**Background**
A contractor that repairs submarine telecom and power cables needs a tracked underwater ROV. It must find a cable on the seabed, cut and recover it, and bury it again after repair. The maker builds such vehicles to order, about two a year, each for one ship. It has a general fabrication and machine shop with cutting, welding, forming, machining and finishing, and regular suppliers of castings, mouldings, composites, hydraulics, electronics and subsea equipment.

**Goals**
- Work at 2,500 m.
- Bury cable 1.5 m deep in sand and in clay of up to 20 kPa shear strength, never bending it tighter than 0.75 m radius.
- Locate buried cable, and cut and grip cables of 20 to 50 mm.
- Handle 25 kg at 1.3 m from an arm's shoulder.
- Crawl at 0.5 m/s, and climb 15 degree slopes.
- Press on the seabed with no more than 15 kPa.
- Hover on its own thrust, tracks fitted, to pass obstacles and inspect hanging cable.

**Constraints**
- Mass in air: at most 7.5 t, the limit of the ship's handling gear.
- Stowed envelope, without umbilical and lift wire: 4.6 m long, 3.7 m wide, 2.6 m high.
- Lifting: 2 g in a seaway. The ship's docking head latches under a 136 mm shoulder on a 90 mm stem, and its 20 mm lift wire comes down through the middle.
- Supply: 150 kW at 3,000 V, three-phase, 60 Hz, through a 40 mm armoured umbilical with three 3,000 V circuits and six optical fibres.
- Long immersion in sea water, then storage on an open deck.
- The crew must be able to service it aboard with hand tools and the ship's crane.

**Design reasoning**

**What the brief asks in numbers**

At 2,500 m the sea presses with 1,025 × 9.81 × 2,500 = 25 MPa. A 2 g lift of 6.8 t is 133 kN. Water weight matters as much as mass: too much and it sinks into clay or cannot hover.

**Cutting the trench**

1. *Water jets, not a plough.* A share 0.2 m wide and 1.5 m deep in 20 kPa clay needs about 0.2 × 1.5 × 9 × 20 = 54 kN. The tracks' rated pull is 14 kN. Jets need almost no pull.

2. *Two swinging legs.* A leg that slid upright would stand 1.5 m up through the buoyancy when stowed. These lie flat under the decks and swing down 68°. The pivot is 480 mm up and the pipe ends 2,140 mm away, so it reaches 2,140 × sin 68° − 480 = 1,504 mm deep. The legs are super duplex pipe, 88.9 × 10 mm, for strength and sea water.

3. *Nozzles.* Each leg has ten of 12.5 mm; both legs together have 2,450 mm², for about 5,200 L/min at 8.1 bar. Five per leg turn 45° inward to cut the soil under the cable. The pump intakes have 6 mm slots, so grit that enters also leaves.

4. *Legs that spread.* Each slides 110 mm along an 80 mm square shaft on PTFE liners. Closed, the legs leave 116 mm between their nozzles; spread, 336 mm. So they spread to pass a cable that lies off the middle, swing down, then close to guide it.

5. *A telescopic depressor.* It swings 45° and runs out 500 mm. Its rollers then hold the cable 1.52 m deep, 1.69 m behind where the legs enter the seabed. An S-bend over that distance has a radius of (1.69² + 1.52²) / (4 × 1.52) = 0.85 m. The three rollers follow a 1 m radius. A valve holds the 63 mm cylinder at 25 bar, or 7.8 kN, so that the rollers ride over a stone.

**Standing on soft ground**

6. *Two long tracks.* Each belt is 420 mm wide with 1,800 mm between its end road wheels. Four short tracks in the same length would lose 1,170 mm a side to a second sprocket and idler, leaving 630 mm and 25 kPa. Using up the spare length and width could cure that, but adds two 63 kg drives to a vehicle already heavy in the sea.

7. *Drive.* A 12 cm³ motor and 36:1 gearbox give 900 N m at a 127 mm pitch radius: 7.1 kN a side. At 266°/s that is 0.59 m/s.

8. *Wheels held at both ends.* If half the vehicle lands on one wheel, each bush carries 16.7 kN, 89.5 mm from its arm. In the 49.55 mm axle that is 125 MPa. Hubs flood, and the plain bushes run in sea water.

9. *Bolt-on modules.* Eight M16 bolts hold each track, so it comes off for swimming or repair.

**Sharing 150 kW**

10. *Hydraulics from two 75 kW motors.* Eight thrusters at 26 kW and two water pumps at 49 kW would need over 300 kW of separate electric motors. They never all run together, so they share oil. At full load the motors, with an assumed efficiency of 88 %, and the 6 kVA transformer would draw 2 × 75 / 0.88 + 6 = 176 kW, so each pump's power limiter is set to 60 kW. A side then gives 152 L/min at 210 bar: 149 for jetting, and 3 for its track at 0.1 m/s. The price is that it cannot jet fully and swim at once.

11. *Thrusters.* A 360 mm propeller at 2,000 rpm gives 0.26 × 1,025 × 33.3² × 0.36⁴ = 5.0 kN. Four stand upright in wells in the foam; four lie at angles near the corners.

**Living with 25 MPa**

12. *Oil wherever possible.* A dry 300 × 200 mm box would carry 1.5 MN on its lid. Boxes, valve covers and main motors are oil-filled and held 0.5 bar above the sea.

13. *Two dry pods* hold the computers and the 24 V supply. With 200 mm outside and 160 mm inside, the 6061-T6 tube sees 140 MPa at the bore, and 146 at the seal seat.

14. *Flooded frame.* Closed tubes get flood holes, or they would be crushed.

**Frame, buoyancy and lift**

15. *Welded 6061.* Steel of the same sections would weigh 2.9 times as much. Solid bar is used for the main posts, the lift beam and the cross frames that carry the vehicle on deck.

16. *Foam of 435 kg/m³* lifts a net 590 kg per cubic metre. It fills the top and many of the gaps inside the frame, about 3.7 m³.

17. *One lift point.* Two stainless plates clamp a super duplex bullet with the ship's shoulder. At 2 g its two M20 bolts carry 33 kN on each of four shear planes: 136 MPa on the thread area. The umbilical's armour is pinned to ribs on the aft plate, so no pull reaches its cores.

**Finding and handling cable**

18. *Three search coils* stand upright when stowed and fold forward to 0.67 m above the seabed. Their frame is glass-fibre laminate, which keeps most metal away from them.

19. *Two arms*, so that one can hold while the other works. At 1.43 m, 25 kg puts 351 N m on the shoulder, rated 900; 210 on the elbow, rated 550; and 99 on the wrist pitch, rated 190. The rest carries the arm itself. Cutter and gripper wait on bow trays.

**Hoses and cables**

Each water hose hangs in a free bight with a swivel at the leg. The umbilical's cores have a service loop for the swing of the armour socket. Thruster hoses are DN16 for 90 L/min.

**Making, at two a year**

No dies or moulds pay, so shapes come from stock.
- Frame: sawn tube and bar, laser or plasma cut plate, TIG welded in a jig, painted. Pivot lugs are bored or reamed after welding.
- Track frames: S355 tube and plate, welded, with crush tubes at the fork and drive-plate bolts.
- Jet tool: mostly super duplex, sawn, cut and welded; the sleeves are broached after welding and the shaft is ground.
- Pods, wheels, rollers and ducts: turned.
- Manifolds, covers and boxes: milled from 6061, anodised.
- Foam: routed, or sawn where blocks are plain.
- Bought: motors, pumps, valves, cylinders, actuators, belts, cameras, lamps, coils and connectors.

**Assembly and service**

1. Weld the frame; bolt on the lift point.
2. Fit valve packs, reservoirs, pontoon floats, power units and bow thrusters.
3. Fit pods, boxes, compensators and transformer.
4. Fit stern and deck floats, stern thrusters, water pumps, stern head, depressor and jet tool.
5. Fit vertical thrusters, cameras and lamps.
6. Bolt on tracks and arms; fit skid foam, soles and detector.
7. Fit the upper floats and pin the umbilical.

A power unit's bolts are reached from below, once that side's skid soles and foam are off. For this the vehicle must come with stands that carry it under both tracks, so that nobody works beneath it on the crane; their height and their hold in a seaway are to be worked out. It leaves over the bow, with the bow thruster, tray tool, delivery pipe, hoses and cables out of the way. At 511 kg, and under a side float where no hook reaches it, it also needs a C-hook or rails, which aren't in the model yet. Running the idler back 70 mm frees the belt.

**Check against the brief**

- Mass 7.5 t: met, 6.8 t; the 6,743 kg without oil and hoses leave 757 kg for them.
- Envelope: met, about 4.1 × 3.3 × 2.3 m.
- 2,500 m: to be pressure-tested.
- Burial 1.5 m: met in reach, with almost nothing spare. The underside of a 50 mm cable lies 34 mm below the tip nozzles, so the depth of cut in sand and in 20 kPa clay is to be tested.
- Bend radius 0.75 m: to be tested. The full-depth geometry gives 0.85 m, but nothing guides the upper bend, and at part depth the three rollers do not lie level. Before release, the radius at every depth is to be worked out from the cable's stiffness and tension; where it falls short, a guide for the upper bend or rollers that stay level must be added.
- Cable 20 to 50 mm: met in size; the cutter takes 60, the gripper 15 to 100. The gripper weighs 30 kg in air and, as steel, 26 in the sea, above the arm's 25 kg rating. So 5 L of foam sits astride its ram and lifts 3 kg, which leaves 23; handling it in the sea is to be tested.
- Locating cable: to be tested.
- Arm, 25 kg at 1.3 m: met in joint torque; bearings to be load-tested.
- 0.5 m/s: met on firm ground, 0.59 without slip; soft ground to be tested.
- 15° slope: **missed** where level ground turns up into it. The lowest stowed roller, 0.91 m behind the last wheel, needs 0.91 × tan 15° = 0.24 m under it and has 0.115, so the depressor must stow higher. The climb itself needs 3.4 kN plus soil drag, against 14.1 kN; grip to be tested.
- 15 kPa: met as an average, on estimated displacement; peaks under the wheels and on slopes to be tested. (6,743 − 5.27 × 1,025) × 9.81 = 13.2 kN, without oil and hoses, on 1.51 m² is 8.7 kPa.
- Hovering with tracks: to be tested. Gear below the wells cuts 20 kN of lift to an estimated 16. That takes 180 L/min at 205 bar a side, or 61.5 kW of oil; the limiters leave 53, and so 16 × (53 / 61.5)^(2/3) = 14.5 kN. With side floats 340 mm lower the vehicle would weigh 17.6 kN. Their added 0.766 m³ takes off 0.766 × 590 × 9.81 = 4.4 kN, which brings the weight to 13.2 kN before oil and hoses, with oil to spare for about 0.4 m/s. Lift and trim are to be measured, with the limiters set, before that foam is cut; until then it lands on its wire. The tracks grip less and the depressor lifts the stern sooner than at 17.6 kN, so burial is to be tested at the lower weight.
- 2 g lift: to be tested; the frame is estimated at 87 MPa, against 96 allowed at welds.
- Supply: voltage, circuits and fibres met; the two connectors between the umbilical's box and the pod have six optical contacts, without which the fibres would end at the box. 150 kW: to be tested. With the limiters at 60 kW the vehicle draws 2 × 60 / 0.88 + 6 = 142 kW, which leaves 8 for the loss in the umbilical. That loss is to be worked out from its length and conductors, which the buyer has yet to give; if it is more, the limiters must be set lower, and the hovering sum redone.
- Docking interface: met in the bullet's sizes, a 136 mm shoulder on a 90 mm stem with a 22 mm bore for the wire; the side floats rise to 2.3 m, above the bullet, and stand about 1,170 mm apart between their straps. They may still foul the head, whose width is to be checked before the foam is cut.
- Long immersion and deck storage: to be tested; the frame is painted and carries six 5 kg zinc anodes.
- Service aboard: **missed** for the power units, which can't be unbolted safely without the stands, nor carried out without the C-hook or rails; the rest is to be tested.

Known trade-offs: any payload needs its own foam, and the detector must be lowered before an arm fetches a tool. Still open: the stowed rollers hang 115 mm above the ground, lower than the skids at 245, and must be raised.

**Not ready for release**

The model that follows has no stands and no C-hook or rails, and its depressor stows too low. These hold up its release, and so does the bend radius, which is still to be worked out at every depth.

design.py (build123d, millimetres) builds the pieces and their assembly, and ends with product, the parts list, where each made piece names the folder of its shop programs. Its other words: bodies: what moves as one, the first standing still; joins: how the copies of a body hold; joints: a tree, each at 0 in the pose drawn; loops: pins that close a linkage; couples: gears, screws, belts and cables; rolls: how it runs on the floor; cables: drawn only; order: each copy with the way it comes from, and how far; show: about six seconds of the product at work; along: threaded on before the wire is fixed; digs: goes into the ground; yearly: how many are made in a year; spec: the ratings, loads, sizes and flows of such a product; drives: what moves each axis; tools: tool points with their payload; tolerances: datums, sizes and fits that matter, by piece. Part 1 of 7:

FILE: design.py
"""Tracked cable-burial ROV, 150 kW, for 2500 m. X points to the bow, Y to port, Z up; x = 0 at the middle road wheel."""
import functools
import math
from collections import defaultdict, namedtuple
from contextlib import contextmanager
from types import SimpleNamespace

from build123d import *


# ================================================================ sizes
X, Y, Z = Vector(1, 0, 0), Vector(0, 1, 0), Vector(0, 0, 1)
SIDES = {-1: "starboard", 1: "port"}
PLATE, THICK, HEAVY = 12, 20, 25

# Sections: (width, height, wall) of a box, solid if the wall is 0; (diameter, wall) of a tube. The cross frames, which carry the vehicle on deck, are bar
KEEL, SQUARE, TOP_RAIL, LIFT_BEAM, OUTRIGGER = (80, 100, 10), (80, 80, 10), (80, 80, 10), (80, 200, 0), (140, 100, 10)
CROSS_FRAME, STOUT, FLOAT_BEARER = (80, 100, 0), (80, 80, 0), (60, 80, 10)
KING_POST, MOUNT_POST, SLIM_POST = (80, 80, 0), (80, 60, 0), (50, 50, 0)
BEARER, SMALL, SLIM, LIGHT = (60, 80, 10), (60, 60, 5), (50, 50, 4), (40, 40, 4)
RUB, GUARD, PEDESTAL = (40, 80, 8), (50, 40, 4), (100, 100, 10)
KEEL_INSERT, RIVET_NUT = (25, 80, 0), (13, 21)  # they take the threads that a thin wall can't
STRUT, BRACE, HOOP = (40, 5), (28, 4), (22, 4)
TUBE_CORNER, BEND_R = 4, 70

# Main frame
POST = SQUARE[0]
AFT_X, BOW_X, LIFT_X = -960, 1060, 65
FRAME_AFT, FRAME_BOW = AFT_X - POST / 2, BOW_X + POST / 2
OUT_Y, IN_Y = 1090, 590
SIDE_Y, TUNNEL_Y = OUT_Y + POST / 2, IN_Y - POST / 2
PONTOON_Y = (OUT_Y + IN_Y) / 2
KEEL_Z, BRIDGE_Z, TOP_Z, BEARER_Z = 395, 610, 1300, 1510
KEEL_UNDER, KEEL_TOP, BRIDGE_TOP = KEEL_Z - KEEL[1] / 2, KEEL_Z + KEEL[1] / 2, BRIDGE_Z + KEEL[1] / 2
FRAME_UNDER, FRAME_TOP = TOP_Z - POST / 2, TOP_Z + POST / 2
BEARER_TOP = BEARER_Z + BEARER[1] / 2
LOW_DECK, HIGH_DECK = KEEL_TOP + PLATE, BRIDGE_TOP + PLATE
MOUNT_XS, MOUNT_BOLTS = (-675, 675), (140, 160)  # where the tracks are bolted on
TIE_XS = (AFT_X, MOUNT_XS[0], -240, 195, MOUNT_XS[1], BOW_X)
LIFT_BRACE = (Vector(POST / 2, 0, 1190), Vector(590, 0, KEEL_TOP))  # from the lift post
FLOOD_HOLE, TUBE_VENT, POST_HOLE, POST_HOLE_ZS = 10, 5, 25, (1040, 1200)
MOUNT_POST_X, SLIM_POST_X, STANCHION_XS = 680, 1075, (-345, 265)
WEB_T, WEB_HOLE, WEB_HOLE_PITCH = 10, 90, 220  # the webs make a girder of each outer keel and its rub rail, behind the belt
WEB_XS = {"Aft": (AFT_X + POST / 2, MOUNT_POST_X - MOUNT_POST[1] / 2), "Fore": (MOUNT_POST_X + MOUNT_POST[1] / 2, SLIM_POST_X - SLIM_POST[1] / 2)}
CROSS_BRACE = (Vector(AFT_X, OUT_Y - 85, KEEL_TOP), Vector(AFT_X, IN_Y + 85, FRAME_UNDER))
RAIL_Y, RUB_Z, MID_Z, RUB_AFT = SIDE_Y + LIGHT[0] / 2, 630, 970, -1200
RUB_TOP, MID_UNDER = RUB_Z + RUB[1] / 2, MID_Z - LIGHT[1] / 2
SHELF_TOP = MID_Z + LIGHT[1] / 2 + PLATE
BEARER_AFT = -1040
SKID, SKID_AFT, SKID_RAKE, SOLE_T = (60, 70, 0), MOUNT_XS[0] - POST / 2, 30, 30  # a runner under each keel, and a sole across each pair
SKID_L, SKID_W, SKID_RUN = FRAME_BOW - SKID_AFT, SIDE_Y - TUNNEL_Y, SKID[1] / math.tan(math.radians(SKID_RAKE))
SOLE_L, SKID_NOSE_L, SOLE_SCREW_PITCH, NOSE_SCREW_AT, SOLE_COUNTERBORE = math.floor(SKID_L - 2 * SKID_RUN), 140, 340, 45, (22, 20)
TUNNEL_FENDER, FENDER_BOLT_XS = (1300, 80, 210), (-820, -440, -60, 280)  # it keeps the cable and the water hose off the keel
FENDER_SLOT = (18, 11)  # the polyethylene shrinks along its bolts with cold and depth
FENDER_X, FENDER_Z = AFT_X + TUNNEL_FENDER[0] / 2, KEEL_UNDER + TUNNEL_FENDER[2] / 2
FENDER_SLOTS = [(x - FENDER_X, KEEL_Z - FENDER_Z) for x in FENDER_BOLT_XS]
LAMP_SHELF_TOP = TOP_Z + PLATE / 2
LAMP_GUARD, LAMP_GUARD_EYE = [(0, -20, 0), (70, 20, 40), (215, 140, 80), (165, 205, 55), (70, 220, 35), (0, 40, 0)], (160, 135, 90)  # about the top rail's end
TRAY_Y, TRAY_Z, TRAY_END = 1020, 615, 1800
PANEL_X, COUPLING_PITCH = -800, 40
PEG_D, PEG_L, PEGS = 32, 18, [(0, 40), (150, -40)]  # a cable tool's holster, about the tool
MAGNET, MAGNET_AT = (63, 14), (-50, 0)  # off the pegs' middle, so that a tool seats one way only

# Stern frame and guard
STERN_X, STERN_HALF, SILL_Y, SILL_AFT = -1410, 620, 510, -1250
GUARD_X, GUARD_Z, GUARD_HALF = -1750, 1950, 600
GUARD_UNDER = GUARD_Z - GUARD[1] / 2
GUARD_RAIL = (Vector(-850, 888.71, GUARD_Z), Vector(GUARD_X + LIGHT[0] / 2, 528, GUARD_Z))  # it ends short of the side floats
GUARD_TIE_X, GUARD_HOLE_AT = -1400, 30
QUARTER_RAIL = (Vector(FRAME_AFT, 1000, TOP_Z), Vector(STERN_X + POST / 2, 560, TOP_Z))
STERN_STRUT = (Vector(STERN_X, 520, FRAME_UNDER), Vector(-1210, 520, BRIDGE_TOP))
DIAGONAL = (Vector(STERN_X, 540, FRAME_TOP), Vector(-930, 856, GUARD_UNDER))
FENDER_STRUT = (Vector(STERN_X, 0, FRAME_UNDER), Vector(-1605, 0, 900))
SHORT_BRACE, LONG_BRACE = (-1300, 0.5), (-1640, 0.18)  # x on the guard rail, share of the diagonal
KNEE_TOP_X, KNEE_Z, KNEE_FOOT = -1685, 1745, Vector(STERN_X, 350, FRAME_TOP)
GUARD_POST_Y = 465
HOOP_X, HOOP_HALF, HOOP_TOP = 1086, 240, 2050

# Floats and lift point
FLOAT_AFT, FLOAT_NOSE, RIDGE_AFT, RIDGE_NOSE = -820, 1090, -670, 800
FLOAT_IN, FLOAT_OUT, RIDGE_Y = IN_Y, 1180, 950
CREASE_Z, FLOAT_TOP, CROWN_TOP, NOTCH_X, NOTCH_H = 2010, 2300, 1960, 795, 65  # the side floats stand above the centre ones, so that it can hover with its tracks
NOSE_BEARER = (60, NOTCH_H, 8)
STRAP_XS, STRAP_W, STRAP_T, SPOOL_OUT, SPOOL_Z, SPOOL_D = (-640, 765), 40, 3, 19, 175, 20
CORE_NEAR, CORE_FAR, CORE_HALF = 100, 985, 580  # the centre floats, measured from the lift point, round which they close
CORE_LOW, CORE_HIGH, STEP_AT, STEP_HALF = 170, 200, 785, 280
WELL_AT, WELL_D = 515, 410
CORE_BOLTS_AT, FLOAT_HOLE, FLOAT_WASHER, FLOAT_CORNER = (205, 700), 16, (56, 4), 25
TAIL_NOTCH, TAIL_SLOT, SOCKET_SLOT = (200, 205), 570, (830, 50)  # lengths and half widths of the ways for the umbilical
RIB_NOTCH, HOSE_WAY, HOSE_WAY_D = (180, 68), (130, 175), 80  # the vertical thrusters' hoses come up at the outboard corners of each well
BELLY_T, BELLY_HALF, BELLY_FARS, FOOT_WAY = 240, 515, {-1: 940, 1: 835}, 310  # two layers under each centre float
BAY_FLOAT, FLOAT_PLAY = (410, 85), 5  # they lie shut in the skids
BAYS = list(zip((*["Bay float"] * 3, "Fore bay float"), TIE_XS[1:], TIE_XS[2:]))  # between the keel ties
BROW_FLOAT, DECK_FLOAT = (110, 2 * BELLY_HALF, BEARER_TOP - FRAME_UNDER), (380, 230, 365)
DECK_FLOATS = [(-1045, 0, (15, 160)), (155, 185, (-165, 140))]  # between the water pumps, and in the centre bay: x, y and the places of their rods
PONTOON_FLOAT, PONTOON_FLOAT_X, PONTOON_FLOAT_OFF = (380, 190, 420), -470, (-130, 165)  # a block on each side of the suction hose
PONTOON_ROD_PITCH, ROD_POCKET_D, ROD_POCKET_DEPTH = 220, 80, 20  # the rods' lower ends and nuts stand in pockets of the bay floats
WING_XS, WING_STEP, WING_ROD_IN = {"Long": (-875, LIFT_X - 45), "Short": (LIFT_X + 45, BOW_X - 45)}, 160, 90
WING_DROPS = {"Long": 265, "Short": 0}  # below the top rails, inboard of the valve packs; over these the foam leaves room to lift the covers off
STERN_FLOAT, STERN_FLOAT_T, STERN_ROD_YS = [(0, 3), (0, 560), (-290, 500), (-290, 3)], 240, (45, 465)
LIFT_PLATE, BULLET_R, BULLET_FLATS, BULLET_L = THICK, 45, 200, 370
LIFT_WIRE, FERRULE, FERRULE_SEAT = 20, (40, 95), 235  # the wire breaks at 280 kN
LIFT_FOOT_BOLTS = [(y, z) for y in (-84, 84) for z in (1230, 1300)]
LIFT_PLATE_HALF, LIFT_PLATE_FOOT = 115, 1195
LIFT_RIB = ((1205, 70), (1350, 110), (1780, 20))  # height and depth of the ribs on the plates, at foot, waist and head
LIFT_HEAD_BOLTS = [(0, 1820), (0, 1900)]

# Tracks
TRACK_Y, BELT_W, BELT_T, CLEAT_H, BELT_PITCH, BELT_PITCHES = 1415, 420, 28, 22, 100, 62
LUG_H, LUG_BASE, LUG_TIP, LUG_IN, LUG_W = 36, 74, 14, 56, 36
POCKET_PLAY, POCKET_RELIEF, TOOTH_ROUND, DISC_T = 1, (100, 30), 1.5, THICK  # the relief, by its centre and radius, holds the path of a lug's tip on its way in and out
WHEEL_R, WHEEL_W, WHEEL_PITCH, WHEEL_HOLE, IDLER_HOLE = 140, 100, 450, 25, 18
WHEEL_Z = WHEEL_R + BELT_T + CLEAT_H
WHEEL_XS = [WHEEL_PITCH * k for k in range(-2, 3)]
END_R, SPROCKET_X, IDLER_X, SPROCKET_TEETH, DRUM_HALF = 115, -1260, 1380, 8, 62  # the cord's path is the belt's 6200 mm
CORD_DEPTH = SPROCKET_TEETH * BELT_PITCH / math.tau - END_R  # the cord lies on the sprocket's pitch circle
TRACK_BEAM, TRACK_TIE, TRACK_STUB = (60, 100, 8), (80, 80, 8), (100, 80, 8)
CRUSH_TUBE = (25, 3.5)  # welded through a beam at each bolt
BEAM_GAP, BEAM_HOLE, BEAM_HOLE_XS = 240, 20, [x + 125 for x in WHEEL_XS[1:3]]
FORK_PAD = (45, 20)  # they set the idler's fork in from the beams, so that it runs back between the wheel arms
BEAM_OFF, AXLE_HALF = (BEAM_GAP + TRACK_BEAM[0]) / 2, BEAM_GAP / 2 - FORK_PAD[1] - PLATE
BEAM_NOSE, OUTER_BEAM_AFT, INNER_BEAM_AFT = 1330, -1230, -1140
PAD_T, FLANGE_T = HEAVY, 20
WHEEL_BUSH, WHEEL_HUB = (50, 55, 40, 63, 2), 41  # ISO 3547, lubricated by the sea
AXLE_FREE, AXLE_FIT, AXLE_COLLAR, AXLE_CAP = 0.45, 0.15, 65, 8  # play in the bushes, which cold and depth close, and in the outer arm
WHEEL_END = WHEEL_HUB + WHEEL_BUSH[4] + 0.3
WHEEL_ARM, WHEEL_ARM_RAKE, WHEEL_ARM_T, AXLE_SPIGOT, AXLE_PROUD = 225, 60, 15, 40, 0.5  # each wheel has a second arm behind it
ARM_FACE = BEAM_GAP / 2 - WHEEL_ARM_T
FORK_BOLT_XS, YOKE_X, RAM_SEAT_X = (1100, 1260), 1200, 880
IDLER_BACK, IDLER_ON = 70, 30  # the idler's travel: back it frees 132 mm of belt, so that the lugs cross the rim; on it takes up the stretch
DRIVE_PILOT, DRIVE_BOLT_R, DRIVE_PLATE_BOLTS, COUNTERBORE = 150, 89, (150, 190, 230, 270), (20, 12)
HUB_R, HUB_BOLT_R = 65, 48
DRUM_RIM, DRIVE_FACE = LUG_IN - 3, BEAM_GAP / 2 - THICK  # the rim stops the lugs 5 mm short of the drive plate

# Thrusters, about the face of the spider
PROP_R, PROP_LEAD, DUCT_L, DUCT_R, THRUSTER_H = 180, 245, 160, 202, 220
INLET_BOLT_R, OUTLET_BOLT_R, GUARD_T, GUARD_CELL, GUARD_WEB = 194, 193, 6, 60, 4
MOTOR_L, MOTOR_PORTS = 225, 40
THRUSTER_HOSE, FERRULE_D, FERRULE_END, ELBOW_H = 24, 28, 60, 30  # DN16
MOTOR_PILOT, MOTOR_BOLTS = 100, 140  # ISO 3019-2, 100 A2
PROP_FROM, PROP_TO, PROP_BORE, PROP_STUD, PROP_WASHER = 40, 110, 25, 30, (17, 40, 6)
SPIDER_T, THRUSTER_FOOT_T, FOOT_BOLTS = 30, 15, (260, 44)
FOOT_MID = -SPIDER_T / 2
WELL_Y = TUNNEL_Y - BEARER[0] / 2 - THRUSTER_H
BOW_THRUSTER = (1150, 805, 800)  # its jet passes between the slim posts
STERN_THRUSTER, STERN_TOE = (-1200, 790), 30  # under the quarter rail; its jet leaves astern, clear of the water pump

# Pinned joints: a fork of two plates, alone or inside a wider pair
FORK_GAP, WIDE_GAP, PIN_PLAY, PIN_FLOAT, BUSH_TIGHT = 65, 93, 0.2, 0.8, 0.08
FORK_Y, WIDE_Y = (FORK_GAP + PLATE) / 2, (WIDE_GAP + PLATE) / 2
PINS = {"Short pin": (20, FORK_GAP + 2 * PLATE), "Long pin": (20, WIDE_GAP + 2 * PLATE), "Heavy pin": (30, FORK_GAP + 2 * PLATE), "Socket pin": (30, WIDE_GAP + 2 * PLATE)}
CIRCLIPS = {20: (19, 1.2, 1.3), 30: (28.6, 1.5, 1.6)}  # DIN 471: groove, ring, groove's width
SMALL_BUSH, DEPRESSOR_BUSH, JET_BUSH = (20, 23, 11.5, 30, 1.5), (30, 34, 26, 42, 2), (40, 44, 26, 52, 2)  # ISO 3547: bore, outside, length, flange
Ram = namedtuple("Ram", "bore rod stroke closed neck pin rod_eye")
CYLINDERS = {**dict.fromkeys(("Tool", "Depressor"), Ram(63, 35, 300, 525, 75, 30, FORK_GAP - 1)),
             "Detector": Ram(40, 25, 210, 380, 22, 20, FORK_GAP - 1), "Arm": Ram(40, 25, 155, 320, 22, 20, WIDE_GAP - 1)}  # the arm cylinders' ends are the stops of shoulder and elbow
RAM_BARREL, RAM_CLOSED, RAM_STROKE = 205, 221, 110

# Jet tool, about its swing axis
JET_X, JET_Z, JET_SWING, JET_REACH = 500, 480, 68, 2140
JET_SHAFT, JET_SLEEVE, JET_HEADER, JET_PIPE = (80, 80, 0), (110, 110, 10), (100, 100, 10), (88.9, 10)  # DN80, EN 10216-5
SHAFT_FLATS, SHAFT_CORNER, SLEEVE_BORE = 79.6, 6, 92  # ground and broached
LINER_L, LINER_PLAY, LINER_FIT = 100, 0.4, 0.1
LEG_LINERS = 3  # they fill the sleeve from keeper to keeper
KEEPER, KEEPER_T, KEEPER_WINDOW, KEEPER_BOLTS = 120, 6, 82, 100
SHAFT_HALF, HEADER_L, LEG_Y, SPREAD_AT, SPREAD_EAR = 492, 180, 115, 100, 36
SLEEVE_L, SLEEVE_IN = LEG_LINERS * LINER_L, 56  # the sleeve's length, and how much of it is inboard of the leg
TRUNNION_SPIGOT, END_PLATE_BOLTS = 25, 56
PIPE_FROM, INLET_AT, INLET_BORE = JET_SLEEVE[0] / 2 + HEADER_L + PLATE, 145, 68
NOZZLES, NOZZLE_PITCH, NOZZLE_BORE = 9, 175, 12.5  # with the tip nozzles 2450 mm2, for 5200 L/min at 8.1 bar
NOZZLE_TOE = 45  # every other nozzle is turned inward, and cuts the soil between the legs, under the cable
TAIL_D, TAIL_L, TAIL_COLLAR, WATER_HOSE = 76, 80, (86, 6), 92  # EN 14420-2 tails at both ends of a DN75 hose
CLAMP_WALL, CLAMP_L, CLAMP_LUG, CLAMP_GAP, CLAMP_BOLTS = 6, 70, 16, 2, [(64, 12), (64, 52)]
BOSS_D, BOSS_L, BOSS_HOLE = 34, 8, 25
JET_CRANK, JET_CRANK_ANGLE, JET_ANCHOR = 220, 56, (1160, 750)
JET_BLOCK = (220, 190, HEAVY)

# Depressor
DEPRESSOR, DEPRESSOR_YOKE, DEPRESSOR_SWING, DEPRESSOR_END = (100, 100, 5), (60, 100, 5), 45, -1750
# The arm is a telescope. Swung down and run out, it lays the cable 1.5 m deep and 1.7 m behind the legs, in an S-bend of 0.85 m radius
SLIDE, SLIDE_STROKE, SLIDE_BARE, SLIDE_LINERS, SLIDE_PLAY = (70, 70, 5), 500, 30, (0, 690), 0.6
SLIDE_RAM_FOOT, SLIDE_RAM_BOLTS, SLIDE_RAM_STUD = 66, 50, 16
DEPRESSOR_VALVE, DEPRESSOR_VALVE_X = (110, 60, 70), -110  # 25 bar is 1.8 to 3.1 kN at the rollers, two thirds of what would tip the vehicle
DEPRESSOR_PIVOT, EYE_TUBE, EYE_L = (LIFT_X + 125, 580), (70, 20), 400  # 3 kN sideways at the rollers is 26 MPa on the bushes
PIVOT_LUG_Y, PIVOT_FLANGE, PIVOT_SCREWS = EYE_L / 2 + DEPRESSOR_BUSH[4] + 0.5, (70, 6), 52
DEPRESSOR_LUG, DEPRESSOR_ANCHOR = (LIFT_X - 220, 580), (LIFT_X - 140, 1100)
CABLE_BEND, BEND_CENTRE, ROLLER_ANGLES = 1000, (-1200, 915), (231, 225, 219)  # the rollers' waists lie on that radius, and level when the arm is down
ROLLER_GAP, ROLLER_WAIST, ROLLER_RIM, CHEEK_T = 110, 25, 42, 8  # the closed legs lead the cable into that width
ROLLERS = [Vector(BEND_CENTRE) + Vector(polar(CABLE_BEND - ROLLER_WAIST, angle)) for angle in ROLLER_ANGLES]
ROLLER_BORE = 25

# Sensor head, on the stern frame
HEAD_AT, HEAD_LEAN, HEAD_R = (-2098, 0, 324), 21, 125
NOSE_L, BARREL_L, CAP_L, MAST_AT, MAST_FROM, MAST_TO = 220, 468, 60, 175, 215, 735
SNOUT, COLLAR_R, BELLY_R, SHOULDER_ZS = (56, 125), 76, 106, (235, 300)  # a narrow snout, a collar, the belly, and the shoulder on which it widens
BARREL_PLAY = 2  # the barrel hangs from the ring, clear of the floor
RING_Z = NOSE_L + PLATE + BARREL_PLAY + BARREL_L
BARREL_BORE, HEAD_PORT, HEAD_PORT_Z, HEAD_PORT_BORE = 70, (110, 24), 105, 16
PROBE_WAY_DROP = 22  # under the ring
HEAD_VENT, HEAD_VENTS = 25, [(200, 330), (250, 440)]  # angle, and height on the barrel
ROTATOR_X, ROTATOR_CAN, ROTATOR_SPIGOT, ROTATOR_EARS = -295, (42, 105), (30, 48), 112
STERN_CAMERA, CAMERA_CHIN, CAMERA_GAP, SPIGOT_SCREW_Z = (215, 110, 145), 55, 6, 34
GUSSET_BOLTS = [FENDER_STRUT[1] + (FENDER_STRUT[0] - FENDER_STRUT[1]).normalized() * along for along in (30, 140)]

# Detector
DETECTOR_X, DETECTOR_Z, DETECTOR_Y, DETECTOR_SWING = 1605, 740, 500, 90
DETECTOR_LEG, COIL_BAR, LEG_FROM = (FORK_GAP, 50, 0), (20, 22, 0), 70
COIL_PITCH, COIL_H, COIL_T, COIL_Z, COIL_RIM, COIL_STAY = 500, 710, 25, 1945, 30, 10
COIL_BAR_ZS = (COIL_Z - COIL_H / 2 + COIL_RIM / 2, COIL_Z)
HORN, DETECTOR_ANCHOR = (-100, 100), (1125, 750)
TRACKER_X, TRACKER_R, TRACKER_L, TRACKER_H, TRACKER_FEET = 1350, 70, 320, 80, 200  # under the bow deck

# Manipulators
ARM_AT, ARM_BEARER_X, AZIMUTH_CASE, AZIMUTH_L = (1360, 230), 1450, 110, 124
SHOULDER, SHOULDER_ANCHOR = (40, 160), (72, 76)
UPPER_ARM, FOREARM, WRIST, JAW_PIVOT, JAW_TIP = 600, 450, 125, 150, 290
ARM_LUG, ELBOW_LEVER, DOUBLER_FROM = (390, 62), (-85, 29), 250
AZIMUTH_RANGE, PITCH_RANGE, HANDLE_TURN = (-40, 80), (-85, 35), 67  # the actuators are clocked outboard and downward, and the tools' handles lie square to the arm
SHOULDER_POSE, ELBOW_POSE = 45, -135
WRIST_CASE, WRIST_L, WRIST_BOLTS, WRIST_PLATE, WRIST_DROP = 71, 81, 34, 10, 45
ROLL_ANGLE, ROLL_AT, WRIST_DOWELS = (90, 90, 10), 60, 48

# Power, hydraulics and electrics
POWER_X, POWER_H, BELL_FACE, PUMP_PILOT, PUMP_BOLTS = 520, 215, -470, 152.4, 161.6  # SAE J744 D, four M20 bolts
PUMP_SHAFT, PUMP_SHAFT_L, PUMP_KEY, PUMP_KEY_PROUD = 44.45, 75, 11.11, 4.85  # SAE J744 44-1
PUMP_L, SUCTION_TAIL, RESERVOIR_BOSS = 270, 65, 120
DRAINS = ("pump", "water pump", "track", "stern thruster", "aft vertical thruster", "fore vertical thruster", "bow thruster")
DELIVERY, DELIVERY_R, DELIVERY_LEG, COUPLING_H, COUPLING_SEAT = (30, 3), 80, 38, 45, 24  # a rigid pipe from pump to filter: 95 MPa at 210 bar
PUMP_TOP, OUTLET_AT = 135, BELL_FACE - 110
FILTER_AT, FILTER_H = (POWER_X + OUTLET_AT, PONTOON_Y + 2 * DELIVERY_R), POWER_H + PUMP_TOP
RESERVOIR_X, COMPENSATOR_X, COMPENSATOR_YS = -800, -770, (100, 255, 410)
WATER_PUMP, OUTLET_OFF, OUTLET_L = (-1345, 260, 830), 130, 160
SCREEN_SLOT, SCREEN_PITCH = 6, 10  # what passes the intake passes the nozzles
PACK_W, COVER_H, COVER_ROOF, BOX_WALL, POCKET_R = 190, 100, 8, 20, 16
COVER_FLANGE, COVER_SCREW_IN, SCALLOP_D, SCALLOP_IN = 12, 7.5, 20, 4  # the covers' walls are scalloped down to a flange, for short screws
# gallery: its height; way: the bore to and from a valve; outlets: y of the riser and z of the outlet, for A and B; screws: those of each valve; feet: the pitch of those in the shelf
Pack = namedtuple("Pack", "valves length board feet pitch height gallery way outlets screws", defaults=[32, 60, 30, 8, ((-45, 42), (-15, 18)), ((10, 15), (-10, -25))])
PACKS = {"Long": Pack(10, 400, (220, 100), 320), "Short": Pack(4, 210, (130, 100), 130),
         "Thruster": Pack(4, 270, (130, 100), 210, 52, 70, 40, 16, ((-45, 52), (-15, 18)), ((17, 20), (-17, 20), (17, -20), (-17, -20)))}  # 90 L/min at 7.5 m/s
PACK_ROW = [("pump", "Short", -795), ("tool", "Long", -465), ("arm", "Long", -40), ("thruster", "Thruster", 320)]
PACK_Y, GALLERY_YS, GALLERY_D = 1020, (25, 60), 18.5
HEADER_XS, HEADER_DROP, HOSE_END = (-32, 32), 80, 75  # pressure and return come up through the shelf, from hoses under it
FEED_XS, FEED_D, FEED_END, ONWARD_XS = (-24, 24), 25, 85, (105, 70)  # the thruster pack is fed in DN25, and hands the rest of the oil on
PACK_SOCKETS = {"": 40, " sensor 1": -22, " sensor 2": -56}
VALVE_H, STACK_W, SEAL_LAND = 56, 136, 4  # the stack's foot covers each riser with that land, for its O-ring
STACK_H, BOARD_T, BOARD_EDGE = 65, 1.6, 5
TERMINAL_Y, TERMINAL_PITCH, TERMINAL_END, POLE_PITCH = 42, 19, 19, 3.5  # screw terminals line both long edges of a board
SENSOR_TERMINAL = 20  # four 4-20 mA inputs on each driver board
PROBE_L = 15
PLUG_OFF, PLUG_EDGE = 40, 9  # each housing is filled until oil runs from its bleed plug; cold and depth then take 0.7 L of a compensator's 2.7
GASKET_T, GASKET_SET = 2, 1.7
JUNCTION, JUNCTION_FLOOR, BOX_FEET = (300, 200, 90), 20, 230
LID, LID_FRAME_T = (306, 206, 20), 6  # at the relief valve's 1 bar it lifts 0.05 mm at the seal, which is squeezed 0.7
LID_SCREW_IN, LID_SCREW_PITCHES = 6.5, (54, 62)
SEAL_CORD, SEAL_GROOVE, SEAL_OUT = 3, (4, 2.3), 4.5  # ISO 3601-2 face groove; its middle lies so far outside the pocket
SEAL_PATH = (*(side - 2 * (BOX_WALL - SEAL_OUT) for side in JUNCTION[:2]), POCKET_R + SEAL_OUT)
BOW_BOX, AFT_BOX, CENTRE_BAY_Y = (900, 340), (-1170, 400), 175
TRANSFORMER_AT = (1140, 290)  # with the power units, it balances the water pumps and the tools about the lift point
BOX_SOCKET_YS, BOX_SOCKET_Z, POD_SOCKETS = (-57, -19, 19, 57), 55, [(-52, 24), (-20, 52), (20, 52), (52, 24)]
POD_Y, POD_H, POD_R, POD_BORE, POD_L, POD_FLANGE, SADDLE_T = 420, 130, 100, 81, 440, 30, 20
CHASSIS, CHASSIS_LIP, CHASSIS_DROP, CHASSIS_BEND = (370, 120, 8), 60, 45, 12  # it leads the supply's 90 W into the cap, with 35 K of rise
POD_KEY, POD_KEY_L, POD_KEY_SCREW_Z = (25, 60, 0), 90, 48
POD_BOARD = (130, 100)

# Cameras, lamps and umbilical
TILT_Z, SADDLE_Y, FOOT_T, FOOT_SCREWS = 140, 52, 6, 92
PAN, TILT = 170, 90
LAMP_X, HEAD_X, HEAD_YS, BOW_LAMP_YS = 1190, 1290, (-945, 0, 945), (380, 680)
TOOL_VIEW_YS, TOOL_VIEW_Z, TOOL_VIEW_DIP = (-250, 0, 250), 470, 30  # a camera between two lamps, aimed where the cable enters the trench
LINE_FLOAT_L, LINE_FLOAT_R, UMBILICAL_D = 370, 115, 40
LINE_FLOATS = [((-1815, -450, 1730), -Z), ((-1905, -450, 650), -Z), ((-2320, -1090, LINE_FLOAT_R), Vector(polar(1, 238)))]
SOCKET_PIN, SOCKET_RISE, SOCKET_R, SOCKET_L, RESTRICTOR_L, TAIL_AT = (LIFT_X - 140, 1420), 40, 42, 240, 450, 70  # the armour's termination

# Screws are A4-80. In tapped holes they are set with a sealing threadlocker, which also keeps the sea from between steel and aluminium.
# ISO metric fasteners: pitch, clearance hole, cap head, its key, across flats, hexagon head's height, nut's height
Metric = namedtuple("Metric", "pitch clear head key flats hex_h nut_h")
METRIC = {3: Metric(0.5, 3.2, 5.5, 2.5, 5.5, 2, 2.4), 6: Metric(1, 6.6, 10, 5, 10, 4, 5.2), 8: Metric(1.25, 9, 13, 6, 13, 5.3, 6.8),
          10: Metric(1.5, 11, 16, 8, 16, 6.4, 8.4), 12: Metric(1.75, 13.5, 18, 10, 18, 7.5, 10.8),
          16: Metric(2, 17.5, 24, 14, 24, 10, 14.8), 20: Metric(2.5, 22, 30, 17, 30, 12.5, 18)}
WASHERS = {8: (8.4, 16, 1.6), 10: (10.5, 20, 2), 12: (13, 24, 2.5), 16: (17, 30, 3), 20: (21, 37, 3)}  # ISO 7089
DOWEL_TIGHT, PILOT_PLAY = 0.02, 0.1
FINE = 1.5  # pitch of ports, nozzles and connectors

# Materials and finishes
ALLOY = ("aluminium 6061-T6", "#5d777c paint")
SOFT_ALLOY = ("aluminium 6061-T4", "#5d777c paint")
BLACK_ALLOY = ("aluminium 6061-T6", "#1f262b anodised")
BRIGHT_ALLOY = ("aluminium 6061-T6", "#4b5a60 anodised")
STEEL = ("structural steel S355", "#48686f paint")
STAINLESS = ("stainless steel 316", "stainless steel")
DUPLEX = (*STAINLESS, "super duplex 2507, UNS S32750, 550 MPa yield")
PALE = ("acetal (POM)", "#b4bba6 plastic")
DARK = ("acetal (POM)", "black plastic")
FOAM = ("foam", "#dcb52a plastic")  # syntactic foam of 435 kg/m3 under a sprayed skin
DARK_FOAM = (FOAM[0], "#1c2529 plastic")
POLYETHYLENE = ("HDPE", "#1f262b plastic")
SLIPPERY = ("PTFE", "#d8d2b0 plastic")  # glass filled
LAMINATE = ("phenolic laminate", "#222c35 plastic")  # pultruded glass fibre
NITRILE = ("rubber NBR", "black rubber")
HOSE, LEAD, POWER, LANYARD = "black rubber", "#23292d plastic", "#5a2a20 plastic", "#a9b0a6 plastic"


# ================================================================ features that the pieces share
PIECES = {}
HOLES = defaultdict(list)  # the hole series of each piece, in its own coordinates; the fasteners of the layout fill it
Bore = namedtuple("Bore", "at along d depth pitch reamed", defaults=[False])


def at(origin=(0, 0, 0), z=Z, x=None):
    return Plane(Vector(origin), x_dir=x, z_dir=z).location


def polar(r, degrees):
    return r * math.cos(math.radians(degrees)), r * math.sin(math.radians(degrees))


def ring(r, count, start=0):
    return [polar(r, start + 360 * k / count) for k in range(count)]


def grid(w, h):
    return sorted({(i * w / 2, j * h / 2) for i in (-1, 1) for j in (-1, 1)})


def rod(d, p, q, mode=Mode.ADD):
    """A cylinder from p to q in the part being built."""
    run = Vector(q) - Vector(p)
    with Locations(at(Vector(p) + run / 2, run)):
        Cylinder(d / 2, run.length, mode=mode)


def slab(xs, ys, zs, mode=Mode.ADD):
    """A block between those limits in the part being built."""
    with Locations(tuple(sum(v) / 2 for v in (xs, ys, zs))):
        Box(*(abs(v[1] - v[0]) for v in (xs, ys, zs)), mode=mode)


def tangents(circles):
    """The outward direction of each straight of a band round circles (x, y, r), taken anticlockwise."""
    return [math.degrees(math.atan2(b[1] - a[1], b[0] - a[0]) - math.acos((a[2] - b[2]) / math.dist(a[:2], b[:2]))) for a, b in zip(circles, circles[1:] + circles[:1])]


def band(*circles):
    """The sketch inside a taut band round circles (x, y, r), taken anticlockwise; r = 0 is a corner."""
    normals = tangents(circles)
    on = lambda c, angle: Vector(c[:2]) + Vector(polar(c[2], angle))
    with BuildSketch() as sketch:
        with BuildLine():
            for k, c in enumerate(circles):
                before, after = normals[k - 1], normals[k]
                if c[2]:
                    ThreePointArc(on(c, before), on(c, before + (after - before) % 360 / 2), on(c, after))
                Line(on(c, after), on(circles[(k + 1) % len(circles)], after))
        make_face()
    return sketch.sketch


def panel(xs, ys, r=10):
    """The sketch of a rounded rectangle between those limits."""
    with BuildSketch() as sketch:
        with Locations((sum(xs) / 2, sum(ys) / 2)):
            RectangleRounded(xs[1] - xs[0], ys[1] - ys[0], r) if r else Rectangle(xs[1] - xs[0], ys[1] - ys[0])
    return sketch.sketch


def span(size):
    return -size / 2, size / 2


def plate(*outlines, t=PLATE, holes=(), windows=()):
    """A flat piece about z = 0: its outlines, less round holes (x, y, d) and windows."""
    with BuildPart() as part:
        with BuildSketch():
            for outline in outlines:
                add(outline)
            for window in windows:
                add(window, mode=Mode.SUBTRACT)
            for x, y, d in holes:
                with Locations((x, y)):
                    Circle(d / 2, mode=Mode.SUBTRACT)
        extrude(amount=t / 2, both=True)
    return part.part


def turned(*profile):
    """A piece revolved about z from corners (r, z), or (r, z, radius) where the corner is rounded."""
    with BuildPart() as part:
        with BuildSketch(Plane.XZ) as half:
            Polygon(*[p[:2] for p in profile], align=None)
            for r, z, radius in (p for p in profile if len(p) == 3):
                fillet(half.vertices().sort_by_distance((r, z, 0))[0], radius)
        revolve(axis=Axis.Z)
    return part.part


def both_ends(*half):
    """The profile that is symmetric about z = 0."""
    return [*half, *[(p[0], -p[1], *p[2:]) for p in reversed(half)]]


def sleeve(bore, outside, length):
    return turned((bore / 2, 0), (outside / 2, 0), (outside / 2, length), (bore / 2, length))


def bar(section, length, start=X, end=X, corner=TUBE_CORNER):
    """A length of stock along x from 0; start and end are the normals of its saw cuts."""
    spare = 2 * max(section)
    with BuildPart() as part:
        with BuildSketch(Plane.YZ.offset(-spare)):
            if len(section) == 2:
                Circle(section[0] / 2)
                Circle(section[0] / 2 - section[1], mode=Mode.SUBTRACT)
            elif section[2]:
                RectangleRounded(*section[:2], corner)
                Rectangle(section[0] - 2 * section[2], section[1] - 2 * section[2], mode=Mode.SUBTRACT)
            else:
                Rectangle(*section[:2])
        extrude(amount=length + 2 * spare)
        split(bisect_by=Plane((0, 0, 0), z_dir=start * math.copysign(1, start.X)), keep=Keep.TOP)
        split(bisect_by=Plane((length, 0, 0), z_dir=end * math.copysign(1, end.X)), keep=Keep.BOTTOM)
    return part.part


def lying(p, q):
    """The place of a bar from p toward q, its height as upright as can be."""
    run = (Vector(q) - Vector(p)).normalized()
    up = X if abs(run.Z) > 0.999 else Z
    return at(p, up - run * up.dot(run), run)


def turn_by(place, way):
    return (place * Pos(Vector(way))).position - place.position


def mitred(section, p, q, start=None, end=None):
    """The bar from p to q, cut to lie on faces with the normals start and end."""
    back = lying(p, q).inverse()
    return bar(section, (q - p).length, *(X if n is None else turn_by(back, n) for n in (start, end)))


def drilled(blank, holes):
    """The blank with its hole series. Under a thread the core drill goes two pitches deeper; a reamed hole goes 0.3 diameters past its pin."""
    with BuildPart() as part:
        add(blank)
        for d, depth, pitch, reamed in sorted({h[2:] for h in holes}):
            with Locations(*[at(h.at, h.along) for h in holes if h[2:] == (d, depth, pitch, reamed)]):
                Cylinder(d / 2, depth, align=(Align.CENTER, Align.CENTER, Align.MIN), mode=Mode.SUBTRACT)
                if pitch:
                    Cylinder((d - pitch) / 2, depth + 2 * pitch, align=(Align.CENTER, Align.CENTER, Align.MIN), mode=Mode.SUBTRACT)
                if reamed:
                    Cylinder(d / 2, depth + 0.3 * d, align=(Align.CENTER, Align.CENTER, Align.MIN), mode=Mode.SUBTRACT)
    return part.part


def listed(entry):
    """Enters make_<piece> in the parts list, and gives the piece its hole series."""
    def enter(make):
        folder = make.__name__.removeprefix("make_")
        name = folder.replace("_", " ").capitalize()
        PIECES[name] = dict(entry) if "bought" in entry else {"folder": folder, **entry}

        @functools.wraps(make)
        def finished():
            part = drilled(make(), HOLES[name])
            part.label = name
            return part
        return finished
    return enter


def made(stuff, **more):
    return listed(dict(zip(("material", "finish", "grade"), stuff), **more))


def bought(what, kg, finish="#20282d paint", material="aluminium", **more):
    return listed({"bought": what, "grams": round(kg * 1000, 1), "finish": finish, "material": material, **more})


def stud(d, pitch, start, end):
    return [{"male": True, "d": d, "pitch": pitch, "from": [0, 0, start], "to": [0, 0, end]}]


def on_side(s, p):
    return Vector(p.X, s * p.Y, p.Z)


# ================================================================ main frame
@made(ALLOY)
def make_outer_keel():
    return bar(KEEL, FRAME_BOW - FRAME_AFT)


@made(ALLOY)
def make_inner_keel():
    return bar(KEEL, FRAME_BOW - FRAME_AFT)


@made(ALLOY)
def make_keel_tie():
    return bar(CROSS_FRAME, OUT_Y - IN_Y - POST)


@made(ALLOY)
def make_post():
    return bar(STOUT, FRAME_UNDER - KEEL_TOP)


@made(ALLOY)
def make_slim_post():
    return bar(SLIM_POST, FRAME_UNDER - KEEL_TOP)


@made(ALLOY)
def make_mount_post():
    return bar(MOUNT_POST, FRAME_UNDER - KEEL_TOP)


@made(ALLOY)
def make_cross_brace():
    return mitred(SLIM, *CROSS_BRACE, Z, Z)


def keel_web(aft, ahead):
    """The large holes let the silt out, and the small ones clear the track's bolts."""
    count = int((ahead - aft) / WEB_HOLE_PITCH)
    scuppers = [((aft + ahead) / 2 + (k - (count - 1) / 2) * WEB_HOLE_PITCH, (KEEL_TOP + RUB_Z) / 2, WEB_HOLE) for k in range(count)]
    bolts = [(x + dx, KEEL_Z + dz, 24) for x in MOUNT_XS for dx, dz in grid(*MOUNT_BOLTS) if dz > 0 and aft < x + dx < ahead]
    return plate(panel((aft, ahead), (KEEL_TOP, RUB_TOP - 10), 0), t=WEB_T, holes=scuppers + bolts)


@made(ALLOY)
def make_aft_keel_web():
    return keel_web(*WEB_XS["Aft"])


@made(ALLOY)
def make_fore_keel_web():
    return keel_web(*WEB_XS["Fore"])


@made(ALLOY)
def make_bridge():
    return bar(CROSS_FRAME, 2 * TUNNEL_Y)


@made(ALLOY)
def make_king_post():
    return bar(KING_POST, FRAME_TOP - LIFT_BEAM[1] - BRIDGE_TOP)


@made(ALLOY)
def make_top_rail():
    return bar(TOP_RAIL, FRAME_BOW - FRAME_AFT)


@made(ALLOY)
def make_top_tie():
    return bar(STOUT, OUT_Y - IN_Y - POST)


@made(ALLOY)
def make_top_beam():
    return bar(SQUARE, 2 * TUNNEL_Y)


@made(ALLOY)
def make_lift_beam():
    return bar(LIFT_BEAM, 2 * TUNNEL_Y)


@made(ALLOY)
def make_lift_brace():
    return mitred(BEARER, *LIFT_BRACE, X, Z)


@made(ALLOY)
def make_stub_post():
    return bar(FLOAT_BEARER, BEARER_TOP - BEARER[1] - FRAME_TOP)


@made(ALLOY)
def make_float_bearer():
    return bar(FLOAT_BEARER, FRAME_BOW - BEARER_AFT)


@made(ALLOY)
def make_keel_insert():
    """Plug-welded inside the keel, behind the jet tool's bearing"""
    return bar(KEEL_INSERT, JET_BLOCK[0])


@bought("blind rivet nut M10, flush head, knurled, stainless", 0.009, "stainless steel", "stainless steel")
def make_rivet_nut():
    return sleeve(10 - METRIC[10].pitch, *RIVET_NUT)


@made(ALLOY)
def make_rub_rail():
    return bar(RUB, FRAME_BOW - RUB_AFT)


@made(ALLOY)
def make_mid_rail():
    return bar(LIGHT, FRAME_BOW - FRAME_AFT)


@made(ALLOY)
def make_stanchion():
    return bar(LIGHT, MID_UNDER - RUB_TOP)


@made(ALLOY)
def make_shelf_bearer():
    return bar(LIGHT, OUT_Y - IN_Y)


@made(ALLOY)
def make_valve_shelf():
    reach = lambda size: max(ONWARD_XS if size == "Thruster" else HEADER_XS) + 26
    return plate(panel((AFT_X + 45, 480), (-110, RAIL_Y - PACK_Y)), windows=[panel((x - reach(size), x + reach(size)), (-8, sum(GALLERY_YS) + 8)) for _, size, x in PACK_ROW])


@made(ALLOY)
def make_pontoon_deck():
    drains = [(x, 0, 150) for x in (-20, 440, 900)]
    posts = [panel((LIFT_X - 55, LIFT_X + 55), (-260, -195)), panel((MOUNT_POST_X - 45, MOUNT_POST_X + 45), (195, 260))]
    return plate(panel((AFT_X + 55, BOW_X - 55), span(450)), holes=drains, windows=posts)


@made(ALLOY)
def make_centre_deck():
    return plate(panel(span(560), (65, TUNNEL_Y - 8)), windows=[panel((x - 50, x + 50), (POD_Y - 70, POD_Y + 70), 30) for x in (-110, 110)])


@made(ALLOY)
def make_stern_deck():
    return plate(panel((SILL_AFT - AFT_X + 10, 275), span(980), 20), holes=[(-170, 0, 150)])


@made(ALLOY)
def make_bow_deck():
    wings = [panel((-265, 0), ys) for ys in ((-490, -190), (190, 490))]
    return plate(panel((-30, 400), span(1060)), panel((50, 400), span(1120)), *wings, holes=[(290, 0, 130)])


@made(ALLOY)
def make_lamp_shelf():
    ears = [panel((0, HEAD_X - FRAME_BOW + 50), (y - 65, y + 65), 20) for y in HEAD_YS]
    return plate(panel((0, LAMP_X - FRAME_BOW + 20), span(2 * (SIDE_Y - PLATE)), 0), *ears)


@made(ALLOY)
def make_lamp_guard():
    """The rounded cheek beside a corner camera head; its eye takes a tag line."""
    return plate(band(*LAMP_GUARD), holes=[LAMP_GUARD_EYE])


def skid(width):
    """Both ends are raked, so that it rides over a ridge."""
    aft, ahead = (Z.rotate(Axis.Y, k * SKID_RAKE) for k in (1, -1))
    return bar((width, *SKID[1:]), SKID_L - SKID_RUN, aft, ahead)


def cuboid(size):
    with BuildPart() as part:
        Box(*size)
    return part.part


@made(ALLOY)
def make_skid_runner():
    return skid(SKID[0])


@made(POLYETHYLENE)
def make_skid_sole():
    return cuboid((SOLE_L, SKID_W, SOLE_T))


@made(POLYETHYLENE)
def make_skid_nose():
    return cuboid((SKID_NOSE_L, SKID_W, SOLE_T))


@made(POLYETHYLENE)
def make_tunnel_fender():
    with BuildPart() as part:
        Box(*TUNNEL_FENDER)
        with BuildSketch(Plane.XZ):
            with Locations(FENDER_SLOTS):
                SlotOverall(*FENDER_SLOT)
        extrude(amount=TUNNEL_FENDER[1] / 2, both=True, mode=Mode.SUBTRACT)
    return part.part


@made(ALLOY)
def make_outrigger():
    return bar(OUTRIGGER, DETECTOR_X + 85 - FRAME_BOW)


@made(ALLOY)
def make_bow_tie():
    """Under the deck, where the jet cylinder pushes with 45 kN"""
    return bar(KEEL, 2 * DETECTOR_Y - OUTRIGGER[0])


@made(ALLOY)
def make_arm_bearer():
    """Under the deck's front edge: with the bow tie, it takes the arms' tilting moment"""
    return bar(RUB, 2 * DETECTOR_Y - OUTRIGGER[0])


@made(ALLOY)
def make_stern_tie():
    """Under the deck, where the water pumps overhang it"""
    return bar(SMALL, 2 * SILL_Y - KEEL[0])

@made(STAINLESS)
def make_holster_peg():
    """A short cone, off which the tool can tilt."""
    r = PEG_D / 2
    return turned((0, 0), (r, 0), (r, 3), (r - 8, PEG_L), (0, PEG_L))


@bought("sealed pot magnet 63 x 14, 350 N, M8 stud, stainless", 0.3, "stainless steel", "stainless steel", threads=stud(8, 1.25, 0, -PLATE))
def make_holster_magnet():
    r, height = MAGNET[0] / 2, MAGNET[1]
    return turned((0, -PLATE), (4, -PLATE), (4, 0), (r, 0), (r, height, 2), (0, height))


@made(ALLOY)
def make_tray_arm():
    return bar(SLIM, 480)


@made(ALLOY)
def make_tool_tray():
    return plate(panel((210, TRAY_END - FRAME_BOW), span(240), 30), panel((45, 260), (50, 120)))


@made(ALLOY)
def make_thruster_pedestal():
    return bar(PEDESTAL, BOW_THRUSTER[2] - THRUSTER_H - THICK - KEEL_TOP + KEEL[1])


@made(ALLOY)
def make_thruster_pad():
    return plate(panel(span(FOOT_BOLTS[0] + 40), span(120)), t=THICK)


@made(ALLOY)
def make_track_pad():
    return plate(panel(span(200), span(220)), t=PAD_T)


@made(ALLOY)
def make_fill_panel():
    return plate(panel(span(80), span(MID_UNDER - RUB_TOP), 0))


def lug(height, half, pin):
    """A lug about its pin, standing on a face that lies height below."""
    return plate(band((-half, -height, 0), (half, -height, 0), (0, 0, pin + 8)), holes=[(0, 0, pin)])


@made(ALLOY)
def make_jet_anchor_lug():
    return lug(JET_ANCHOR[1] - HIGH_DECK, 80, 30)


@made(ALLOY)
def make_detector_anchor_lug():
    height = DETECTOR_ANCHOR[1] - HIGH_DECK
    return plate(band((-10, -height, 0), (90, -height, 0), (0, 0, 24)), holes=[(0, 0, 20)])


@made(ALLOY)
def make_detector_pivot_lug():
    return lug(DETECTOR_Z - BRIDGE_TOP, 70, SMALL_BUSH[1])


@made(ALLOY)
def make_depressor_pivot_lug():
    """It is welded in the corner between the bridge and the deck."""
    back, top = LIFT_X + POST / 2 - DEPRESSOR_PIVOT[0], BRIDGE_TOP - DEPRESSOR_PIVOT[1]
    return plate(band((back, top, 0), (back, top - CROSS_FRAME[1], 0), (0, 0, 42), (70, top, 0)), t=HEAVY, holes=[(0, 0, DEPRESSOR_BUSH[0])])


@made(ALLOY)
def make_depressor_anchor_lug():
    return lug(LIFT_X - POST / 2 - PLATE - DEPRESSOR_ANCHOR[0], 80, 30)


@made(ALLOY)
def make_anchor_pad():
    return plate(panel(span(120), span(176)))


@made(ALLOY)
def make_camera_bracket():
    top = BRIDGE_TOP - CROSS_FRAME[1] - TOOL_VIEW_Z
    return plate(band((35, top, 0), (-35, top, 0), (0, 0, 58)))


@made(ALLOY)
def make_box_bracket():
    """On the float bearer's bow end, where the lamp box's lid is in the open"""
    return plate(panel(span(BOX_FEET + 40), span(100)))


@made(ALLOY)
def make_box_shelf():
    """From the top beam to the stern rail, where the aft box's lid is in the open"""
    return plate(panel((STERN_X + 22, AFT_X + 25), span(100)))


# ================================================================ stern frame and guard
def under_guard(x):
    """The point under the port guard rail at that x."""
    a, b = GUARD_RAIL
    return a + (b - a) * ((x - a.X) / (b.X - a.X)) - Z * (GUARD[1] / 2)


def brace_line(s, x, share):
    """Top, foot and the normal under the foot of a brace from the guard rail to the diagonal."""
    a, b = (on_side(s, p) for p in DIAGONAL)
    normal = turn_by(lying(a, b), Z)
    return on_side(s, under_guard(x)), a + (b - a) * share + normal * (SLIM[1] / 2), normal


def brace(s, where):
    top, foot, normal = brace_line(s, *where)
    return mitred(BRACE, top, foot, Z, normal)


KNEE_TOP = under_guard(KNEE_TOP_X)
KNEE = Vector(KNEE_TOP.X, KNEE_TOP.Y, KNEE_Z)
KNEE_MITRE = (KNEE_FOOT - KNEE).normalized() - Z


@made(ALLOY)
def make_stern_sill():
    return bar(KEEL, FRAME_AFT - SILL_AFT)


@made(ALLOY)
def make_quarter_rail():
    return mitred(BEARER, *QUARTER_RAIL, X, X)


@made(ALLOY)
def make_stern_rail():
    return bar(SQUARE, 2 * STERN_HALF)


@made(ALLOY)
def make_stern_strut():
    return mitred(STRUT, *STERN_STRUT, Z, Z)


@made(ALLOY)
def make_fender_strut():
    return mitred(SMALL, *FENDER_STRUT, Z)


@made(ALLOY)
def make_guard_diagonal():
    return mitred(SLIM, *DIAGONAL, Z, Z)


@made(ALLOY)
def make_guard_rail():
    return mitred(GUARD, *GUARD_RAIL, None, X)


@made(ALLOY)
def make_guard_bar():
    return bar(LIGHT, 2 * GUARD_HALF)


GUARD_NORMAL = turn_by(lying(*GUARD_RAIL), Y)
GUARD_TIE_END = Vector(GUARD_TIE_X, under_guard(GUARD_TIE_X).Y - GUARD[0] / 2 / abs(GUARD_NORMAL.Y), GUARD_Z)


@made(ALLOY)
def make_guard_tie():
    return mitred(BRACE, on_side(-1, GUARD_TIE_END), GUARD_TIE_END, on_side(-1, GUARD_NORMAL), GUARD_NORMAL)


@made(ALLOY)
def make_port_short_brace():
    return brace(1, SHORT_BRACE)


@made(ALLOY)
def make_starboard_short_brace():
    return brace(-1, SHORT_BRACE)


@made(ALLOY)
def make_port_long_brace():
    return brace(1, LONG_BRACE)


@made(ALLOY)
def make_starboard_long_brace():
    return brace(-1, LONG_BRACE)


@made(ALLOY)
def make_knee_post():
    return mitred(BRACE, KNEE_TOP, KNEE, Z, Vector(math.hypot(KNEE_MITRE.X, KNEE_MITRE.Y), 0, KNEE_MITRE.Z))


@made(ALLOY)
def make_knee_strut():
    return mitred(BRACE, KNEE, KNEE_FOOT, KNEE_MITRE, Z)


GUARD_POST = (Vector(STERN_X, GUARD_POST_Y, FRAME_TOP), under_guard(STERN_X))


@made(ALLOY)
def make_guard_post():
    return mitred(BRACE, *GUARD_POST, Z, Z)


@made(SOFT_ALLOY)
def make_sonar_hoop():
    height = HOOP_TOP - FRAME_TOP
    with BuildPart() as part:
        with BuildLine():
            FilletPolyline((0, -HOOP_HALF, 0), (0, -HOOP_HALF, height), (0, HOOP_HALF, height), (0, HOOP_HALF, 0), radius=BEND_R)
        with BuildSketch():
            with Locations((0, -HOOP_HALF)):
                Circle(HOOP[0] / 2)
                Circle(HOOP[0] / 2 - HOOP[1], mode=Mode.SUBTRACT)
        sweep()
    return part.part


# ================================================================ floats and lift point
FLOAT_W, FLOAT_H, CREASE_H, RIDGE_W = FLOAT_OUT - FLOAT_IN, FLOAT_TOP - FRAME_TOP, CREASE_Z - FRAME_TOP, RIDGE_Y - FLOAT_IN
FLOAT_SECTION = [(0, 0), (FLOAT_W, 0), (FLOAT_W, CREASE_H), (RIDGE_W, FLOAT_H), (0, FLOAT_H)]
FLOAT_SLOPES = [((FLOAT_AFT, CREASE_H), (RIDGE_AFT, FLOAT_H)), ((FLOAT_NOSE, CREASE_H), (RIDGE_NOSE, FLOAT_H))]


def side_float(s):
    with BuildPart() as part:
        with BuildSketch(Plane.YZ.offset(FLOAT_AFT)):
            Polygon(*FLOAT_SECTION, align=None)
        extrude(amount=FLOAT_NOSE - FLOAT_AFT)
        for crease, ridge in FLOAT_SLOPES:
            with BuildSketch(Plane.XZ):
                Polygon(crease, ridge, (crease[0], FLOAT_H), align=None)
            extrude(amount=FLOAT_W, both=True, mode=Mode.SUBTRACT)
        slab((NOTCH_X, FLOAT_NOSE), (0, FLOAT_W), (0, NOTCH_H), Mode.SUBTRACT)
        if s < 0:
            mirror(about=Plane.XZ, mode=Mode.REPLACE)
    return part.part


@made(FOAM)
def make_port_float():
    return side_float(1)


@made(FOAM)
def make_starboard_float():
    return side_float(-1)


@made(ALLOY)
def make_nose_bearer():
    return bar(NOSE_BEARER, FRAME_BOW - NOTCH_X - 5)


WELLS = [(WELL_AT, s * WELL_Y, WELL_D) for s in SIDES]
HOSE_WAYS = [(WELL_AT + k * HOSE_WAY[0], s * (WELL_Y + HOSE_WAY[1]), HOSE_WAY_D) for s in SIDES for k in (-1, 1)]


def foam_outline(*corners, r=FLOAT_CORNER):
    with BuildSketch() as outline:
        Polygon(*corners, align=None)
        fillet(outline.vertices(), r)
    return outline.sketch


def round_lift_plates(way, edge, half):
    """The corners of a centre float's near edge, on the starboard side of the way for the lift plates."""
    return [(CORE_NEAR, -way), (edge, -way), (edge, -half)]
